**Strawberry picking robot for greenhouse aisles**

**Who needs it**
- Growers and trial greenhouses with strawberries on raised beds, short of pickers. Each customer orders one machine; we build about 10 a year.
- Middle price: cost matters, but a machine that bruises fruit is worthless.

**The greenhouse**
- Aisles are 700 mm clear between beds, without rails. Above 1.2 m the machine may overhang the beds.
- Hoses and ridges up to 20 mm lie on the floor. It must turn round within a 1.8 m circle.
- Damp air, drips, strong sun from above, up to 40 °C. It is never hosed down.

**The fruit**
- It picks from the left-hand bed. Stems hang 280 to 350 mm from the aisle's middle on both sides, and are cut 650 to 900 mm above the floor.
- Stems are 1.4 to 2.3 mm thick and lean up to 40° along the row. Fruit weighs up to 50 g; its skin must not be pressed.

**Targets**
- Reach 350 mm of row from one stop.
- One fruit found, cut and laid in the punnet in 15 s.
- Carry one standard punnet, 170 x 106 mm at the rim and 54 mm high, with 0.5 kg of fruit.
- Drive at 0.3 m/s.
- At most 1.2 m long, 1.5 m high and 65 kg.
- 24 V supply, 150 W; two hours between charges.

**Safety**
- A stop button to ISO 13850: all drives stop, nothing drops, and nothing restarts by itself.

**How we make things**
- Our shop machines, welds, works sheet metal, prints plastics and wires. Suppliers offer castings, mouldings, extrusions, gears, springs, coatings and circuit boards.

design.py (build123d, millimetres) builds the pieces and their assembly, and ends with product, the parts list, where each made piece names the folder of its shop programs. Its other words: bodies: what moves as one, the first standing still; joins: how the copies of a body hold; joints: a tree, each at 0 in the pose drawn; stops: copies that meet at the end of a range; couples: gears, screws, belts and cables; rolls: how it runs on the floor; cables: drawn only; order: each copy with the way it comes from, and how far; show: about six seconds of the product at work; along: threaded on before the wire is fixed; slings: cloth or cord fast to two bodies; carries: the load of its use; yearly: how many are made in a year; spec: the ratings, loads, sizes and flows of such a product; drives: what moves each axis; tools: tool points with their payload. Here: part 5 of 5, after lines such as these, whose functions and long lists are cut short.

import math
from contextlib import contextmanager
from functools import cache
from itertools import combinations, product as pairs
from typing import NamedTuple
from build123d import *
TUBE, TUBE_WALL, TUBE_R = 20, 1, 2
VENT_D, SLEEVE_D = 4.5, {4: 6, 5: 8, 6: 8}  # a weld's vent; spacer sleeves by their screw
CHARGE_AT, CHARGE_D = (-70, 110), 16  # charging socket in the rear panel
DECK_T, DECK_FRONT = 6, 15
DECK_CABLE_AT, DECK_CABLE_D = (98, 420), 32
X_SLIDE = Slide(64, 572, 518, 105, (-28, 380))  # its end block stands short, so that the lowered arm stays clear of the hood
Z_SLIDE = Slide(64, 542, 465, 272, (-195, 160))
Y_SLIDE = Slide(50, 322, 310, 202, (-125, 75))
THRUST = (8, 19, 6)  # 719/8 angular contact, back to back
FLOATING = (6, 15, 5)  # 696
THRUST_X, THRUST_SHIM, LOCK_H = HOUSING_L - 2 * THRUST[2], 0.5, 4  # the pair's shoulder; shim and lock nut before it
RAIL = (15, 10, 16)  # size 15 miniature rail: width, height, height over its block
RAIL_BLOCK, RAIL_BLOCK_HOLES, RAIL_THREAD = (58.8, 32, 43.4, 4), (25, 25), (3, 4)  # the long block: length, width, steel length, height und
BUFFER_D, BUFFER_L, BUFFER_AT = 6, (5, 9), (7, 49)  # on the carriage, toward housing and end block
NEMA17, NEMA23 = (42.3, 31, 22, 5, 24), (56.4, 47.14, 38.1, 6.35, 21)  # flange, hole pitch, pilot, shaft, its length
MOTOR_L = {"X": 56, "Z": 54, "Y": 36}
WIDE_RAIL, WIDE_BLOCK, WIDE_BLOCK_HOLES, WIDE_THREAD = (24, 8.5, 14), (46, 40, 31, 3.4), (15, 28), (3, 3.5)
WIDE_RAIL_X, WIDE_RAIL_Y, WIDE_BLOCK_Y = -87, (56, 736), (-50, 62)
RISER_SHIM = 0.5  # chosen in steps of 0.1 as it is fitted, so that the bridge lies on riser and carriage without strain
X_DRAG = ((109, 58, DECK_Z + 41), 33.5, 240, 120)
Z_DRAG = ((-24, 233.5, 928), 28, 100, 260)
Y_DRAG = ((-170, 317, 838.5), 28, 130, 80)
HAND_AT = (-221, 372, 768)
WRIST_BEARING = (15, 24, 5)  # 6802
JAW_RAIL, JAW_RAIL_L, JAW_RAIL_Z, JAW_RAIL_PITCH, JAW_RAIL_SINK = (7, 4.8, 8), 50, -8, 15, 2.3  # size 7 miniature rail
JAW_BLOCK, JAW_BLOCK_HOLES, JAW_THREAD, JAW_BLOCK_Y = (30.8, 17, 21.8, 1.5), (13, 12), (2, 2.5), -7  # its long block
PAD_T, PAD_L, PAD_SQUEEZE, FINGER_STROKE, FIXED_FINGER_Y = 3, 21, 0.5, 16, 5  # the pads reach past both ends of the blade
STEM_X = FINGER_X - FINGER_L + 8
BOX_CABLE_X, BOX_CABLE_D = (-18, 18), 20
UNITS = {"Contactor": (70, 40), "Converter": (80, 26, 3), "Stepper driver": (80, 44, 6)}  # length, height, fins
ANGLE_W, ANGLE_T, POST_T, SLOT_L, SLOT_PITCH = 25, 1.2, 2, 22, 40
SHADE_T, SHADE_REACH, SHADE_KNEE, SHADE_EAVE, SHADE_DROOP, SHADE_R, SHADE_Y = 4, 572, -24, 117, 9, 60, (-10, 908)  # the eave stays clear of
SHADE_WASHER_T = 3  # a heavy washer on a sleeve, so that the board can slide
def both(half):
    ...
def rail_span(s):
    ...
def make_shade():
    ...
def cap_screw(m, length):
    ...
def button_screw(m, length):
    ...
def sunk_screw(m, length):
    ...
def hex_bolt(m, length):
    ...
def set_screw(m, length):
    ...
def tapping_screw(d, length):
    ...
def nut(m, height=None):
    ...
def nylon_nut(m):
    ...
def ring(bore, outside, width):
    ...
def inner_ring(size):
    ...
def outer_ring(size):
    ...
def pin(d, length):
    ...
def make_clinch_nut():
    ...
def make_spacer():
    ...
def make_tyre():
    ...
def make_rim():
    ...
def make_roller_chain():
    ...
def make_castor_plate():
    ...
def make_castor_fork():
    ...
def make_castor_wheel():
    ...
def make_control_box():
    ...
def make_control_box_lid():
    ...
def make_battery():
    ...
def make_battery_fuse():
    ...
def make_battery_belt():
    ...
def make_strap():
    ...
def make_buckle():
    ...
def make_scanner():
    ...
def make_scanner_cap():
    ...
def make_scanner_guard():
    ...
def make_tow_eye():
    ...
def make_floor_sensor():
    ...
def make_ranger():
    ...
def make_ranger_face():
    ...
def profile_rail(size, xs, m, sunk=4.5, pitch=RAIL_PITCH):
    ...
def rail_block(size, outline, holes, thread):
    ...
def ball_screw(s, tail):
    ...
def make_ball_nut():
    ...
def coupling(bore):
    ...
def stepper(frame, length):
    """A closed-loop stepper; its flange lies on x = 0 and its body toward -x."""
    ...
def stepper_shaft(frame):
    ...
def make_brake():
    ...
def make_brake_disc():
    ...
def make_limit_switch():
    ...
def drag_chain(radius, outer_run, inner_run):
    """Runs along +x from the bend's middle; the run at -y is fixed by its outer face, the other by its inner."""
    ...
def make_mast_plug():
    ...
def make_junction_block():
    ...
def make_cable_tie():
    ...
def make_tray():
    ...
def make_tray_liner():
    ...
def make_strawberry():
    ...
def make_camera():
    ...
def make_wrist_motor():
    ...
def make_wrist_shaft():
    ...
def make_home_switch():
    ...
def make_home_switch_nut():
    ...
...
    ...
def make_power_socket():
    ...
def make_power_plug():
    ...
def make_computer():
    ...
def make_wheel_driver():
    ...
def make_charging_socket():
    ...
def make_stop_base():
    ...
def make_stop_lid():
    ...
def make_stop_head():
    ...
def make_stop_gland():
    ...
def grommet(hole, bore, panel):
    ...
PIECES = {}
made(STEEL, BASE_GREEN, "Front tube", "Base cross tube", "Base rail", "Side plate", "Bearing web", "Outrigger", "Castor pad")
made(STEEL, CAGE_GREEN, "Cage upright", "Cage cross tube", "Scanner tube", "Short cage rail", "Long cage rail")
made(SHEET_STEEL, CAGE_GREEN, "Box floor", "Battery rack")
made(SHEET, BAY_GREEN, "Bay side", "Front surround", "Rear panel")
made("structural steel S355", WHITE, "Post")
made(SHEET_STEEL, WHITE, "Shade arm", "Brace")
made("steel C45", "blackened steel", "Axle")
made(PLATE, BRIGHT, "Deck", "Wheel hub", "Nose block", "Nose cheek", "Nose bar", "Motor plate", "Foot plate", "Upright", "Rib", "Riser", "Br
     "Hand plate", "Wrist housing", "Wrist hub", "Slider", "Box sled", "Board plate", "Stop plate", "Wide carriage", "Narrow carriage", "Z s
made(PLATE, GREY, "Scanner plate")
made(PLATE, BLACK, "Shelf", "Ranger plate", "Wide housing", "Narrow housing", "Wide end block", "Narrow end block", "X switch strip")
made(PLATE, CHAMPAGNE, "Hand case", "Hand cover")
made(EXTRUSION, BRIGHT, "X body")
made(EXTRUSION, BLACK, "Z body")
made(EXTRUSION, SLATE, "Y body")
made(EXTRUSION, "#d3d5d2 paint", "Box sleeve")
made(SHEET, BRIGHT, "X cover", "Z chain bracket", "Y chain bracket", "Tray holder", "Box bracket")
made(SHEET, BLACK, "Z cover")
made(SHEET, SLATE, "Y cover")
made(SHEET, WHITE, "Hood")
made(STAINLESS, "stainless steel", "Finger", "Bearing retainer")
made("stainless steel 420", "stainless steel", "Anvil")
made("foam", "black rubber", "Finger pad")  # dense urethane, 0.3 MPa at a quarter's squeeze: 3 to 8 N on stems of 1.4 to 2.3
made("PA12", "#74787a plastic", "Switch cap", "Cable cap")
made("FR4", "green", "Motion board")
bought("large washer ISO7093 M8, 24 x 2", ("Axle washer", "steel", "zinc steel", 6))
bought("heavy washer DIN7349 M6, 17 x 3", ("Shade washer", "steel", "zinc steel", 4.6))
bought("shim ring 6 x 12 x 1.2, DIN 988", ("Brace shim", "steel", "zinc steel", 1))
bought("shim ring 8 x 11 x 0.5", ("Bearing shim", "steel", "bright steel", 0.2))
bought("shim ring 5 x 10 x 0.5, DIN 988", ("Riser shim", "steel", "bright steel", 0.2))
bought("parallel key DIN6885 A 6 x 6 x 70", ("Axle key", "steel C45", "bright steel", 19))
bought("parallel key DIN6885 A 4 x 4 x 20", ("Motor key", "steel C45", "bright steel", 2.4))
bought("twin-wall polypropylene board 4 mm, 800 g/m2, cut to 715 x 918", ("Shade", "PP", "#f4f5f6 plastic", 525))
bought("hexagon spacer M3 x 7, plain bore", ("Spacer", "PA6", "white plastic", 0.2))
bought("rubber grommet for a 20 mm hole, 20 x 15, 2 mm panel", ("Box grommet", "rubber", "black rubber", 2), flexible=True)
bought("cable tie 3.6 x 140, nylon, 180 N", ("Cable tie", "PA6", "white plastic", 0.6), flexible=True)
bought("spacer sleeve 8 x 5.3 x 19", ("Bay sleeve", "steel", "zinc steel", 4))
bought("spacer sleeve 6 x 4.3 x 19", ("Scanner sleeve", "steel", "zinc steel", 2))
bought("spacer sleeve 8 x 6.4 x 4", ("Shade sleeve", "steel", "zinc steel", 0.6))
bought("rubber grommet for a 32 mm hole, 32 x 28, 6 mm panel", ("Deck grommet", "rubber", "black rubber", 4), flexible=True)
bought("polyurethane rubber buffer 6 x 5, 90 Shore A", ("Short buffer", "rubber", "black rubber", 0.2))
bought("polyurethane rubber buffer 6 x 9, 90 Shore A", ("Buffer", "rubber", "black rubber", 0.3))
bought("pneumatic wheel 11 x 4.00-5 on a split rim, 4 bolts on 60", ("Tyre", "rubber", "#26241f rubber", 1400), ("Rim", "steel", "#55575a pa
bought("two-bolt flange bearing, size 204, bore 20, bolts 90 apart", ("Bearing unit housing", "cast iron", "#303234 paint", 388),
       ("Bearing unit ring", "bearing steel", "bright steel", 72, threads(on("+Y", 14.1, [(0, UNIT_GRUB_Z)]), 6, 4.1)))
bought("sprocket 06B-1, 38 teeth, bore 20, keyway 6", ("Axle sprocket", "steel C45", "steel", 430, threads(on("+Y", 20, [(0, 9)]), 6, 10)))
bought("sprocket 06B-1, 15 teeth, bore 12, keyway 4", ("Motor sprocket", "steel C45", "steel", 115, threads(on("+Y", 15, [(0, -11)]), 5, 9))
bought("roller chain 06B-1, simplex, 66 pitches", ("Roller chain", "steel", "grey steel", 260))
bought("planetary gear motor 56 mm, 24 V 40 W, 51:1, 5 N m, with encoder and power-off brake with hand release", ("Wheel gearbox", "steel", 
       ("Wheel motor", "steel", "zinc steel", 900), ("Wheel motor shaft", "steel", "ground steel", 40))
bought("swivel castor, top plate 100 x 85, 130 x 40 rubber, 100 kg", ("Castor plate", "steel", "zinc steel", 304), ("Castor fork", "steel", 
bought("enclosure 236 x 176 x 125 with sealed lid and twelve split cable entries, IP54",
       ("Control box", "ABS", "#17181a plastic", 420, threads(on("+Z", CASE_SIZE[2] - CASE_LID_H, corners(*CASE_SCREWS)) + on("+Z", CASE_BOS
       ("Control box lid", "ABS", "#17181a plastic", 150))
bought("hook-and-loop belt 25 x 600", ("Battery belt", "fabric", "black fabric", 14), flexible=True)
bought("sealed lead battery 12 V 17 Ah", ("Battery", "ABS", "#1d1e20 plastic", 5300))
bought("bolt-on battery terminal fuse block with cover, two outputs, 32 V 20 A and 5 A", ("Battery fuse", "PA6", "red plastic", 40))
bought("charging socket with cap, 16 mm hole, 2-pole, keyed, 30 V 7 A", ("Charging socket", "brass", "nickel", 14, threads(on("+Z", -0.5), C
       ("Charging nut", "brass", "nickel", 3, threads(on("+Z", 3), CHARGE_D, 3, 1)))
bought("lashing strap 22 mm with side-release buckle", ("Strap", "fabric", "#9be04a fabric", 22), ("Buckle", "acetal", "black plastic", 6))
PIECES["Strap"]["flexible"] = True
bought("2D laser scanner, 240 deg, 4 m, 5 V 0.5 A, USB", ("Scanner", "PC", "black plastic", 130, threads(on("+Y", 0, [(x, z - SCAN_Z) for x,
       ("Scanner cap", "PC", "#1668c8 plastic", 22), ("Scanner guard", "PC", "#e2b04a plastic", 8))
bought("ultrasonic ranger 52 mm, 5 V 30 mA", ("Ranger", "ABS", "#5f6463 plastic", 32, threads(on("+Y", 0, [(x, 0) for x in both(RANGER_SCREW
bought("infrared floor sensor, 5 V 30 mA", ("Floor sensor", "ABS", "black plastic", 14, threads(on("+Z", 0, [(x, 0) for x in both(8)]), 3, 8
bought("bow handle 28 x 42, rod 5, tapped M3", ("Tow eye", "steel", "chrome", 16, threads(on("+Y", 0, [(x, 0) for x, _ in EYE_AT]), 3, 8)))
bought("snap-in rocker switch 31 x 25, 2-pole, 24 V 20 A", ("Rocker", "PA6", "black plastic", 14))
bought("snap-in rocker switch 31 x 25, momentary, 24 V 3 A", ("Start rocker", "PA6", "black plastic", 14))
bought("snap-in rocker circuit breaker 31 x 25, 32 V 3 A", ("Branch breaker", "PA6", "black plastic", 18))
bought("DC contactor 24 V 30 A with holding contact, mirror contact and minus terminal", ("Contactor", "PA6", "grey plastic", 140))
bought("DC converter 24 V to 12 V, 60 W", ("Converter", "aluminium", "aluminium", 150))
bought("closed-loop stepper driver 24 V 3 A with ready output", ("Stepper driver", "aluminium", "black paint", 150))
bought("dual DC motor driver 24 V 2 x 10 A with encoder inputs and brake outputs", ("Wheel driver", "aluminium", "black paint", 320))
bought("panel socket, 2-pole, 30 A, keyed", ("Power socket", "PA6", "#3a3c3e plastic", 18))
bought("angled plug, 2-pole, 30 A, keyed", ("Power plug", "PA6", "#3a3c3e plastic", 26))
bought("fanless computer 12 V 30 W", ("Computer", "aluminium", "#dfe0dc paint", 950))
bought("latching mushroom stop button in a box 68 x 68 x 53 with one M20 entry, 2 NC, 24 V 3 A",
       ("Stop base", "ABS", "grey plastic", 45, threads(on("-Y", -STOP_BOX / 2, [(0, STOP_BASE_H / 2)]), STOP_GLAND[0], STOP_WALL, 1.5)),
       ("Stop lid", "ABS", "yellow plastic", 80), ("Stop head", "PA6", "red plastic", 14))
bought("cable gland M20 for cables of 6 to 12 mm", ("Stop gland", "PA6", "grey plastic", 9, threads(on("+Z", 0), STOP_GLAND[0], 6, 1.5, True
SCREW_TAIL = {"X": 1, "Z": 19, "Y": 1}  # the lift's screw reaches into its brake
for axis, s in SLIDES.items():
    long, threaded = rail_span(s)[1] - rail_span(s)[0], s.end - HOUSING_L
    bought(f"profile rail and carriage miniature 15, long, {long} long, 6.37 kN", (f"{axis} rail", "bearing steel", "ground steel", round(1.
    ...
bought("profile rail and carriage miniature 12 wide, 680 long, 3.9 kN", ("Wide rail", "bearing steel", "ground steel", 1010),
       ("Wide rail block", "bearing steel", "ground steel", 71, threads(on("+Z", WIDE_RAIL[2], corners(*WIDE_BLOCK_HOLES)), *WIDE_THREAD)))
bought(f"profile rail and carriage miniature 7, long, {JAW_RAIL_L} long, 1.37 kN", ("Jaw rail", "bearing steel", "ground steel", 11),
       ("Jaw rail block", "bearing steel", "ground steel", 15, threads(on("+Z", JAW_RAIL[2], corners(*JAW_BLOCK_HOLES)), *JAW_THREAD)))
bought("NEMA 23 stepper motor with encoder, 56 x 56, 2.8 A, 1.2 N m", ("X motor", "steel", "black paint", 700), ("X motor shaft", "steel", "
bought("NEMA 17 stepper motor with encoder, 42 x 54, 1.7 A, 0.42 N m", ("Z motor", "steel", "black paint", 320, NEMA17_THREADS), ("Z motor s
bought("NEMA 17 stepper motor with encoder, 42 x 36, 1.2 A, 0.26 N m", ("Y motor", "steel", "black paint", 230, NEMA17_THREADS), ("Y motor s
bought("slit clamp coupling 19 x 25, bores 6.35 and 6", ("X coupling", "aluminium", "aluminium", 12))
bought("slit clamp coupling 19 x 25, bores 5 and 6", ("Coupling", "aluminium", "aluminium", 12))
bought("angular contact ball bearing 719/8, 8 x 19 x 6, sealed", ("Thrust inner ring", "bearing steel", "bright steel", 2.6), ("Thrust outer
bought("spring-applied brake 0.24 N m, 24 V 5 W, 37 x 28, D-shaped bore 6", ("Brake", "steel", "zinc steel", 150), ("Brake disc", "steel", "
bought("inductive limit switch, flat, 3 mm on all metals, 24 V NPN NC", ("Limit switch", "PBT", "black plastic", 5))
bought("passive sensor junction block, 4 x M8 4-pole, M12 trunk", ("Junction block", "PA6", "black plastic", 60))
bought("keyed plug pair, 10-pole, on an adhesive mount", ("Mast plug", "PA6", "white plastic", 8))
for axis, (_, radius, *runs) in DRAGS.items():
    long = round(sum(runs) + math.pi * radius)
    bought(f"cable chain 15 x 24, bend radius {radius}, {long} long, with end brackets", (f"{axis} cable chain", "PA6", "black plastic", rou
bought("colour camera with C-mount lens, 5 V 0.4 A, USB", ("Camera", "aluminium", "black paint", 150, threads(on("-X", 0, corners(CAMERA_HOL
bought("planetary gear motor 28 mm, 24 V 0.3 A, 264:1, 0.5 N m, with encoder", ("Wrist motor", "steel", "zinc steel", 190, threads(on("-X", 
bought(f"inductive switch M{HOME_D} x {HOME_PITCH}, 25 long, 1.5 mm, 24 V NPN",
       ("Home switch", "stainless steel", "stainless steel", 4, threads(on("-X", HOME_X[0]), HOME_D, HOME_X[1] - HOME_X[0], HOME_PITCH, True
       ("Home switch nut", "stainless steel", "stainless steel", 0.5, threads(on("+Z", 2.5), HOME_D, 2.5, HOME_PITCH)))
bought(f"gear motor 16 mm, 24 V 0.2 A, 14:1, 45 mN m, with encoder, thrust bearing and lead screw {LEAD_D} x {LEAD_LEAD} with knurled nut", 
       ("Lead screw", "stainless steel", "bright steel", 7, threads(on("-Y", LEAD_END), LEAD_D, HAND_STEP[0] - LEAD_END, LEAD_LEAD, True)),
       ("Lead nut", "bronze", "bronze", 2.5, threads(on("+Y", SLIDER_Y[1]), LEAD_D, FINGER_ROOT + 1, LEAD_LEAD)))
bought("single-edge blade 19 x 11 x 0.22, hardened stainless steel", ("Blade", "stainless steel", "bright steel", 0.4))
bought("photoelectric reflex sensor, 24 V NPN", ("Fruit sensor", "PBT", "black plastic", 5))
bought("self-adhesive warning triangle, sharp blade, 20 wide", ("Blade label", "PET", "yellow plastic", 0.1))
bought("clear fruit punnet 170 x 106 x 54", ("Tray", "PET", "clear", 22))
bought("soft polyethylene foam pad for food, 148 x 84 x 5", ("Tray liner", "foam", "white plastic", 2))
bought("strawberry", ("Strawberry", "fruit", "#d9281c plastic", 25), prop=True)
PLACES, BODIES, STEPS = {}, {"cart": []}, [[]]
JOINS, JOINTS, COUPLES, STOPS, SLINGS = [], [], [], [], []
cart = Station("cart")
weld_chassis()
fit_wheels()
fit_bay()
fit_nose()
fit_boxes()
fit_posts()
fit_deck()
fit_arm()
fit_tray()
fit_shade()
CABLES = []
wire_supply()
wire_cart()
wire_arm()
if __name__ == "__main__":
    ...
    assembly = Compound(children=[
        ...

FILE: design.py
        *[at * make_roller_chain() for at in PLACES["Roller chain"]],  # Roller chain
        *[at * ring(8.4, 24, 2) for at in PLACES["Axle washer"]],  # Axle washer
        *[at * make_rim() for at in PLACES["Rim"]],  # Rim
        *[at * make_tyre() for at in PLACES["Tyre"]],  # Tyre
        *[at * make_castor_plate() for at in PLACES["Castor plate"]],  # Castor plate
        *[at * make_castor_fork() for at in PLACES["Castor fork"]],  # Castor fork
        *[at * make_castor_wheel() for at in PLACES["Castor wheel"]],  # Castor wheel
        *[at * make_wheel_driver() for at in PLACES["Wheel driver"]],  # Wheel driver
        *[at * make_spacer() for at in PLACES["Spacer"]],  # Spacer
        *[at * make_control_box() for at in PLACES["Control box"]],  # Control box
        *[at * make_control_box_lid() for at in PLACES["Control box lid"]],  # Control box lid
        *[at * make_strap() for at in PLACES["Strap"]],  # Strap
        *[at * make_buckle() for at in PLACES["Buckle"]],  # Buckle
        *[at * ring(5.3, SLEEVE_D[5], TUBE - TUBE_WALL) for at in PLACES["Bay sleeve"]],  # Bay sleeve
        *[at * ring(4.3, SLEEVE_D[4], TUBE - TUBE_WALL) for at in PLACES["Scanner sleeve"]],  # Scanner sleeve
        *[at * make_battery() for at in PLACES["Battery"]],  # Battery
        *[at * make_battery_belt() for at in PLACES["Battery belt"]],  # Battery belt
        *[at * make_battery_fuse() for at in PLACES["Battery fuse"]],  # Battery fuse
        *[at * make_charging_socket() for at in PLACES["Charging socket"]],  # Charging socket
        *[at * ring(CHARGE_D, CHARGE_D + 5, 3) for at in PLACES["Charging nut"]],  # Charging nut
        *[at * make_stop_base() for at in PLACES["Stop base"]],  # Stop base
        *[at * make_stop_lid() for at in PLACES["Stop lid"]],  # Stop lid
        *[at * make_stop_gland() for at in PLACES["Stop gland"]],  # Stop gland
        *[at * make_stop_head() for at in PLACES["Stop head"]],  # Stop head
        *[at * make_ranger() for at in PLACES["Ranger"]],  # Ranger
        *[at * make_ranger_face() for at in PLACES["Ranger face"]],  # Ranger face
        *[at * make_scanner() for at in PLACES["Scanner"]],  # Scanner
        *[at * make_scanner_cap() for at in PLACES["Scanner cap"]],  # Scanner cap
        *[at * make_scanner_guard() for at in PLACES["Scanner guard"]],  # Scanner guard
        *[at * make_tow_eye() for at in PLACES["Tow eye"]],  # Tow eye
        *[at * make_floor_sensor() for at in PLACES["Floor sensor"]],  # Floor sensor
        *[at * box_unit(*UNITS["Contactor"]) for at in PLACES["Contactor"]],  # Contactor
        *[at * box_unit(*UNITS["Converter"]) for at in PLACES["Converter"]],  # Converter
        *[at * make_rocker() for at in PLACES["Rocker"]],  # Rocker
        *[at * make_rocker() for at in PLACES["Start rocker"]],  # Start rocker
        *[at * make_rocker() for at in PLACES["Branch breaker"]],  # Branch breaker
        *[at * grommet(BOX_CABLE_D, 15, 2) for at in PLACES["Box grommet"]],  # Box grommet
        *[at * make_power_socket() for at in PLACES["Power socket"]],  # Power socket
        *[at * make_power_plug() for at in PLACES["Power plug"]],  # Power plug
        *[at * box_unit(*UNITS["Stepper driver"]) for at in PLACES["Stepper driver"]],  # Stepper driver
        *[at * grommet(DECK_CABLE_D, DECK_CABLE_D - 4, DECK_T) for at in PLACES["Deck grommet"]],  # Deck grommet
        *[at * make_computer() for at in PLACES["Computer"]],  # Computer
        *[at * profile_rail(RAIL, rail_span(X_SLIDE), 3) for at in PLACES["X rail"]],  # X rail
        *[at * rail_block(RAIL, RAIL_BLOCK, RAIL_BLOCK_HOLES, RAIL_THREAD) for at in PLACES["X rail block"]],  # X rail block
        *[at * ball_screw(X_SLIDE, SCREW_TAIL["X"]) for at in PLACES["X ball screw"]],  # X ball screw
        *[at * make_ball_nut() for at in PLACES["X ball nut"]],  # X ball nut
        *[at * inner_ring(THRUST) for at in PLACES["Thrust inner ring"]],  # Thrust inner ring
        *[at * outer_ring(THRUST) for at in PLACES["Thrust outer ring"]],  # Thrust outer ring
        *[at * ring(THRUST[0], 11, THRUST_SHIM) for at in PLACES["Bearing shim"]],  # Bearing shim
        *[at * coupling(NEMA23[3]) for at in PLACES["X coupling"]],  # X coupling
        *[at * stepper(NEMA23, MOTOR_L["X"]) for at in PLACES["X motor"]],  # X motor
        *[at * stepper_shaft(NEMA23) for at in PLACES["X motor shaft"]],  # X motor shaft
        *[at * pin(BUFFER_D, BUFFER_L[0]) for at in PLACES["Short buffer"]],  # Short buffer
        *[at * pin(BUFFER_D, BUFFER_L[1]) for at in PLACES["Buffer"]],  # Buffer
        *[at * make_limit_switch() for at in PLACES["Limit switch"]],  # Limit switch
        *[at * profile_rail(WIDE_RAIL, WIDE_RAIL_Y, 4) for at in PLACES["Wide rail"]],  # Wide rail
        *[at * rail_block(WIDE_RAIL, WIDE_BLOCK, WIDE_BLOCK_HOLES, WIDE_THREAD) for at in PLACES["Wide rail block"]],  # Wide rail block
        *[at * make_junction_block() for at in PLACES["Junction block"]],  # Junction block
        *[at * ring(5, 10, RISER_SHIM) for at in PLACES["Riser shim"]],  # Riser shim
        *[at * make_cable_tie() for at in PLACES["Cable tie"]],  # Cable tie
        *[at * drag_chain(*X_DRAG[1:]) for at in PLACES["X cable chain"]],  # X cable chain
        *[at * profile_rail(RAIL, rail_span(Z_SLIDE), 3) for at in PLACES["Z rail"]],  # Z rail
        *[at * rail_block(RAIL, RAIL_BLOCK, RAIL_BLOCK_HOLES, RAIL_THREAD) for at in PLACES["Z rail block"]],  # Z rail block
        *[at * ball_screw(Z_SLIDE, SCREW_TAIL["Z"]) for at in PLACES["Z ball screw"]],  # Z ball screw
        *[at * make_ball_nut() for at in PLACES["Z ball nut"]],  # Z ball nut
        *[at * coupling(NEMA17[3]) for at in PLACES["Coupling"]],  # Coupling
        *[at * stepper(NEMA17, MOTOR_L["Z"]) for at in PLACES["Z motor"]],  # Z motor
        *[at * stepper_shaft(NEMA17) for at in PLACES["Z motor shaft"]],  # Z motor shaft
        *[at * make_brake() for at in PLACES["Brake"]],  # Brake
        *[at * make_brake_disc() for at in PLACES["Brake disc"]],  # Brake disc
        *[at * make_mast_plug() for at in PLACES["Mast plug"]],  # Mast plug
        *[at * drag_chain(*Z_DRAG[1:]) for at in PLACES["Z cable chain"]],  # Z cable chain
        *[at * profile_rail(RAIL, rail_span(Y_SLIDE), 3) for at in PLACES["Y rail"]],  # Y rail
        *[at * rail_block(RAIL, RAIL_BLOCK, RAIL_BLOCK_HOLES, RAIL_THREAD) for at in PLACES["Y rail block"]],  # Y rail block
        *[at * ball_screw(Y_SLIDE, SCREW_TAIL["Y"]) for at in PLACES["Y ball screw"]],  # Y ball screw
        *[at * make_ball_nut() for at in PLACES["Y ball nut"]],  # Y ball nut
        *[at * stepper(NEMA17, MOTOR_L["Y"]) for at in PLACES["Y motor"]],  # Y motor
        *[at * stepper_shaft(NEMA17) for at in PLACES["Y motor shaft"]],  # Y motor shaft
        *[at * drag_chain(*Y_DRAG[1:]) for at in PLACES["Y cable chain"]],  # Y cable chain
        *[at * make_wrist_motor() for at in PLACES["Wrist motor"]],  # Wrist motor
        *[at * make_wrist_shaft() for at in PLACES["Wrist shaft"]],  # Wrist shaft
        *[at * make_camera() for at in PLACES["Camera"]],  # Camera
        *[at * make_home_switch() for at in PLACES["Home switch"]],  # Home switch
        *[at * make_home_switch_nut() for at in PLACES["Home switch nut"]],  # Home switch nut
        *[at * profile_rail(JAW_RAIL, both(JAW_RAIL_L / 2), 2, JAW_RAIL_SINK, JAW_RAIL_PITCH) for at in PLACES["Jaw rail"]],  # Jaw rail
        *[at * rail_block(JAW_RAIL, JAW_BLOCK, JAW_BLOCK_HOLES, JAW_THREAD) for at in PLACES["Jaw rail block"]],  # Jaw rail block
        *[at * make_lead_nut() for at in PLACES["Lead nut"]],  # Lead nut
        *[at * make_lead_screw() for at in PLACES["Lead screw"]],  # Lead screw
        *[at * make_grip_motor() for at in PLACES["Grip motor"]],  # Grip motor
        *[at * make_blade() for at in PLACES["Blade"]],  # Blade
        *[at * make_fruit_sensor() for at in PLACES["Fruit sensor"]],  # Fruit sensor
        *[at * make_blade_label() for at in PLACES["Blade label"]],  # Blade label
        *[at * make_tray() for at in PLACES["Tray"]],  # Tray
        *[at * make_tray_liner() for at in PLACES["Tray liner"]],  # Tray liner
        *[at * make_strawberry() for at in PLACES["Strawberry"]],  # Strawberry
        *[at * ring(6, 12, ANGLE_T) for at in PLACES["Brace shim"]],  # Brace shim
        *[at * make_shade() for at in PLACES["Shade"]],  # Shade
        *[at * ring(6.4, SLEEVE_D[6], SHADE_T) for at in PLACES["Shade sleeve"]],  # Shade sleeve
        *[at * ring(6.4, 17, SHADE_WASHER_T) for at in PLACES["Shade washer"]],  # Shade washer
        *[at * button_screw(3, 6) for at in PLACES["Button screw M3x6"]],  # Button screw M3x6
        *[at * button_screw(3, 10) for at in PLACES["Button screw M3x10"]],  # Button screw M3x10
        *[at * button_screw(3, 16) for at in PLACES["Button screw M3x16"]],  # Button screw M3x16
        *[at * button_screw(4, 6) for at in PLACES["Button screw M4x6"]],  # Button screw M4x6
        *[at * button_screw(4, 8) for at in PLACES["Button screw M4x8"]],  # Button screw M4x8
        *[at * button_screw(4, 20) for at in PLACES["Button screw M4x20"]],  # Button screw M4x20
        *[at * button_screw(4, 30) for at in PLACES["Button screw M4x30"]],  # Button screw M4x30
        *[at * button_screw(5, 12) for at in PLACES["Button screw M5x12"]],  # Button screw M5x12
        *[at * button_screw(6, 8) for at in PLACES["Button screw M6x8"]],  # Button screw M6x8
        *[at * button_screw(6, 12) for at in PLACES["Button screw M6x12"]],  # Button screw M6x12
        *[at * button_screw(6, 16) for at in PLACES["Button screw M6x16"]],  # Button screw M6x16
        *[at * cap_screw(2, 6) for at in PLACES["Cap screw M2x6"]],  # Cap screw M2x6
        *[at * cap_screw(2, 8) for at in PLACES["Cap screw M2x8"]],  # Cap screw M2x8
        *[at * cap_screw(2.5, 12) for at in PLACES["Cap screw M2.5x12"]],  # Cap screw M2.5x12
        *[at * cap_screw(3, 5) for at in PLACES["Cap screw M3x5"]],  # Cap screw M3x5
        *[at * cap_screw(3, 6) for at in PLACES["Cap screw M3x6"]],  # Cap screw M3x6
        *[at * cap_screw(3, 8) for at in PLACES["Cap screw M3x8"]],  # Cap screw M3x8
        *[at * cap_screw(3, 10) for at in PLACES["Cap screw M3x10"]],  # Cap screw M3x10
        *[at * cap_screw(3, 12) for at in PLACES["Cap screw M3x12"]],  # Cap screw M3x12
        *[at * cap_screw(3, 16) for at in PLACES["Cap screw M3x16"]],  # Cap screw M3x16
        *[at * cap_screw(3, 20) for at in PLACES["Cap screw M3x20"]],  # Cap screw M3x20
        *[at * cap_screw(3, 25) for at in PLACES["Cap screw M3x25"]],  # Cap screw M3x25
        *[at * cap_screw(3, 30) for at in PLACES["Cap screw M3x30"]],  # Cap screw M3x30
        *[at * cap_screw(3, 35) for at in PLACES["Cap screw M3x35"]],  # Cap screw M3x35
        *[at * cap_screw(3, 40) for at in PLACES["Cap screw M3x40"]],  # Cap screw M3x40
        *[at * cap_screw(4, 8) for at in PLACES["Cap screw M4x8"]],  # Cap screw M4x8
        *[at * cap_screw(4, 10) for at in PLACES["Cap screw M4x10"]],  # Cap screw M4x10
        *[at * cap_screw(4, 12) for at in PLACES["Cap screw M4x12"]],  # Cap screw M4x12
        *[at * cap_screw(4, 16) for at in PLACES["Cap screw M4x16"]],  # Cap screw M4x16
        *[at * cap_screw(5, 12) for at in PLACES["Cap screw M5x12"]],  # Cap screw M5x12
        *[at * cap_screw(5, 30) for at in PLACES["Cap screw M5x30"]],  # Cap screw M5x30
        *[at * cap_screw(5, 40) for at in PLACES["Cap screw M5x40"]],  # Cap screw M5x40
        *[at * cap_screw(5, 55) for at in PLACES["Cap screw M5x55"]],  # Cap screw M5x55
        *[at * make_clinch_nut() for at in PLACES["Clinch nut M5"]],  # Clinch nut M5
        *[at * sunk_screw(3, 5) for at in PLACES["Countersunk screw M3x5"]],  # Countersunk screw M3x5
        *[at * sunk_screw(3, 6) for at in PLACES["Countersunk screw M3x6"]],  # Countersunk screw M3x6
        *[at * sunk_screw(3, 8) for at in PLACES["Countersunk screw M3x8"]],  # Countersunk screw M3x8
        *[at * sunk_screw(3, 10) for at in PLACES["Countersunk screw M3x10"]],  # Countersunk screw M3x10
        *[at * sunk_screw(3, 12) for at in PLACES["Countersunk screw M3x12"]],  # Countersunk screw M3x12
        *[at * sunk_screw(3, 16) for at in PLACES["Countersunk screw M3x16"]],  # Countersunk screw M3x16
        *[at * sunk_screw(4, 12) for at in PLACES["Countersunk screw M4x12"]],  # Countersunk screw M4x12
        *[at * sunk_screw(4, 16) for at in PLACES["Countersunk screw M4x16"]],  # Countersunk screw M4x16
        *[at * sunk_screw(4, 20) for at in PLACES["Countersunk screw M4x20"]],  # Countersunk screw M4x20
        *[at * sunk_screw(5, 12) for at in PLACES["Countersunk screw M5x12"]],  # Countersunk screw M5x12
        *[at * sunk_screw(5, 16) for at in PLACES["Countersunk screw M5x16"]],  # Countersunk screw M5x16

        *[at * pin(2, 6) for at in PLACES["Dowel 2x6"]],  # Dowel 2x6
        *[at * pin(3, 16) for at in PLACES["Dowel 3x16"]],  # Dowel 3x16
        *[at * pin(4, 10) for at in PLACES["Dowel 4x10"]],  # Dowel 4x10
        *[at * hex_bolt(5, 10) for at in PLACES["Hexagon bolt M5x10"]],  # Hexagon bolt M5x10
        *[at * hex_bolt(8, 16) for at in PLACES["Hexagon bolt M8x16"]],  # Hexagon bolt M8x16
        *[at * hex_bolt(8, 20) for at in PLACES["Hexagon bolt M8x20"]],  # Hexagon bolt M8x20
        *[at * hex_bolt(10, 30) for at in PLACES["Hexagon bolt M10x30"]],  # Hexagon bolt M10x30
        *[at * hex_bolt(10, 40) for at in PLACES["Hexagon bolt M10x40"]],  # Hexagon bolt M10x40
        *[at * inner_ring(FLOATING) for at in PLACES["Inner ring 696"]],  # Inner ring 696
        *[at * inner_ring(WRIST_BEARING) for at in PLACES["Inner ring 6802"]],  # Inner ring 6802
        *[at * nut(8, LOCK_H) for at in PLACES["Lock nut M8x1"]],  # Lock nut M8x1
        *[at * nylon_nut(5) for at in PLACES["Nylon-insert nut M5"]],  # Nylon-insert nut M5
        *[at * nylon_nut(6) for at in PLACES["Nylon-insert nut M6"]],  # Nylon-insert nut M6
        *[at * nylon_nut(8) for at in PLACES["Nylon-insert nut M8"]],  # Nylon-insert nut M8
        *[at * nylon_nut(10) for at in PLACES["Nylon-insert nut M10"]],  # Nylon-insert nut M10
        *[at * outer_ring(FLOATING) for at in PLACES["Outer ring 696"]],  # Outer ring 696
        *[at * outer_ring(WRIST_BEARING) for at in PLACES["Outer ring 6802"]],  # Outer ring 6802
        *[at * set_screw(3, 6) for at in PLACES["Set screw M3x6"]],  # Set screw M3x6
        *[at * set_screw(4, 6) for at in PLACES["Set screw M4x6"]],  # Set screw M4x6
        *[at * set_screw(5, 8) for at in PLACES["Set screw M5x8"]],  # Set screw M5x8
        *[at * set_screw(6, 5) for at in PLACES["Set screw M6x5"]],  # Set screw M6x5
        *[at * set_screw(6, 10) for at in PLACES["Set screw M6x10"]],  # Set screw M6x10
        *[at * tapping_screw(2.9, 9.5) for at in PLACES["Tapping screw 2.9x9.5"]],  # Tapping screw 2.9x9.5
        *[at * tapping_screw(4.2, 13) for at in PLACES["Tapping screw 4.2x13"]],  # Tapping screw 4.2x13
    ])

product = {
    "name": "Strawberry picking robot",
    "yearly": 10,
    "pieces": PIECES,
    "bodies": BODIES,
    "joins": JOINS,
    "joints": JOINTS,
    "stops": STOPS,
    "couples": COUPLES,
    "slings": SLINGS,
    "rolls": {"along": [0, -1, 0], "wheels": [["right wheel", "Tyre-1"], ["left wheel", "Tyre-2"], ["left castor", "Castor wheel-1"], ["right castor", "Castor wheel-2"]]},
    "drives": [
        {"joint": "right wheel", "by": ["Wheel motor-1", "Wheel motor shaft-1"], "rated": 12, "peak": 24, "speed": 125, "brake": True},
        {"joint": "left wheel", "by": ["Wheel motor-2", "Wheel motor shaft-2"], "rated": 12, "peak": 24, "speed": 125, "brake": True},
        # The travel driver is limited to a quarter of its motor's current and the lift's to half, so that they stall at their peaks:
        # a snag at full reach, 140 N at 340, gives 48 N m on a rail block that bears 58.
        {"joint": "travel", "by": ["X motor-1", "X motor shaft-1"], "rated": 90, "peak": 140, "speed": 200},
        {"joint": "lift", "by": ["Z motor-1", "Z motor shaft-1"], "rated": 65, "peak": 100, "speed": 200, "brake": True},
        {"joint": "reach", "by": ["Y motor-1", "Y motor shaft-1"], "rated": 40, "peak": 60, "speed": 200},
        {"joint": "wrist", "by": ["Wrist motor-1", "Wrist shaft-1"], "rated": 0.5, "peak": 1, "speed": 90},  # zeroed on its home switch; it works 45 deg each way
        # 45 mN m on a 2 mm lead at 0.35. Cut 15 N, pads 19 N at most, rail 1 N; they tilt the block with 1.2 N m of its 4.8. The encoder tells a finished cut from a stall.
        {"joint": "grip", "by": ["Grip motor-1", "Lead screw-1"], "rated": 49, "peak": 90, "speed": 20},
    ],
    "carries": [{"on": ["Tray-1"], "newtons": 5}],
    "tools": [{"on": "Finger-2", "at": [HAND_AT[0] + STEM_X, HAND_AT[1] + FIXED_FINGER_Y - PAD_T, HAND_AT[2]], "payload_kg": 0.05}],
    # 24 V, 20 A: two 12 V 17 Ah batteries in series, through the 20 A terminal fuse and the main rocker of the front box.
    #   The charging socket has the terminal block's 5 A fuse to itself. A lead that runs alone to a unit is a sheathed cable with all its cores
    # 24 V controls, 2 A: behind the front box's 3 A breaker; it feeds the converter (12 V, for the computer), the motion board's logic and sensors (0.2 A) and the contactors' coils.
    # 24 V drives, 14 A at the peak: through two contactors in series. The start rocker pulls both in, and each holds itself through its own contact of the stop button (yellow lead);
    #   so a stop drops every drive and closes all three brakes, even if one contactor has welded, the computer stays on, and nothing restarts until the start rocker is pressed.
    #   Their mirror contacts, in series, reach the motion board by two cores of its supply lead; unless these were closed before the start, the controller moves nothing.
    # 24 V small drives, 0.7 A: from behind the lift driver's 3 A breaker to the motion board's second inlet.
    # 5 V, 0.5 A: the motion board's own converter (7 to 42 V in, 1 A out), for its two controllers, the hand's encoders, the ranger and the floor sensor. Scanner and camera take 5 V by USB.
    # Wheel motors (4 A each at the peak), their encoders and brakes: the wheel driver (2 x 10 A), one black lead each; it is led by the computer.
    # Travel, lift and reach motors (0.7, 0.85, 1.2 A) and their encoders: the three stepper drivers (a 3 A breaker each), fed by the red leads. The board sends them steps
    #   and reads their ready outputs. Their leads pass the deck; the lift's follows the X chain and the mast plug, the reach's all three chains.
    # Lift brake (0.2 A): two switches in series on the board, one worked by the controller and one by the lift driver's ready output, so it closes when that driver trips or is off.
    #   A Zener diode in its freewheel path makes it close fast. Brake and lift limits have a port each on the foot plate's junction block, whose trunk follows the X chain.
    # Wrist motor (0.3 A) and grip motor (0.2 A), each with its encoder: the board's two bridges, which limit them to 0.61 and 0.38 A, and the hand's controller, by a 6-core lead each, plugged in at the motor.
    # Reach limits, fruit sensor and the wrist's home switch: a port each on the cross slide's junction block, whose trunk is the yellow lead.
    # Travel limits, ranger and floor sensor: the board's inputs, a lead each. Camera: the computer, through all three chains.
    "cables": CABLES,
    "order": STEPS[0],
    "show": [
        {"move": {"lift": -128, "reach": -50, "grip": FINGER_STROKE}, "seconds": 0.9},  # parked and shut to drive
        {"move": {"roll": 250}, "seconds": 1.2},
        {"move": {"travel": 60, "lift": 120}, "seconds": 1.4},
        {"move": {"grip": 0}, "seconds": 0.8},
        {"move": {"reach": 110, "wrist": 25}, "seconds": 0.9},
        {"move": {"grip": FINGER_STROKE}, "seconds": 0.8},
        {"move": {"reach": -55, "wrist": 0, "travel": 230}, "seconds": 1},
        {"move": {"lift": -145}, "seconds": 1.4},
        {"move": {"grip": 0}, "seconds": 0.8},
    ],
    "spec": {"grams": 56000, "volts": 24, "watts": 150},
}
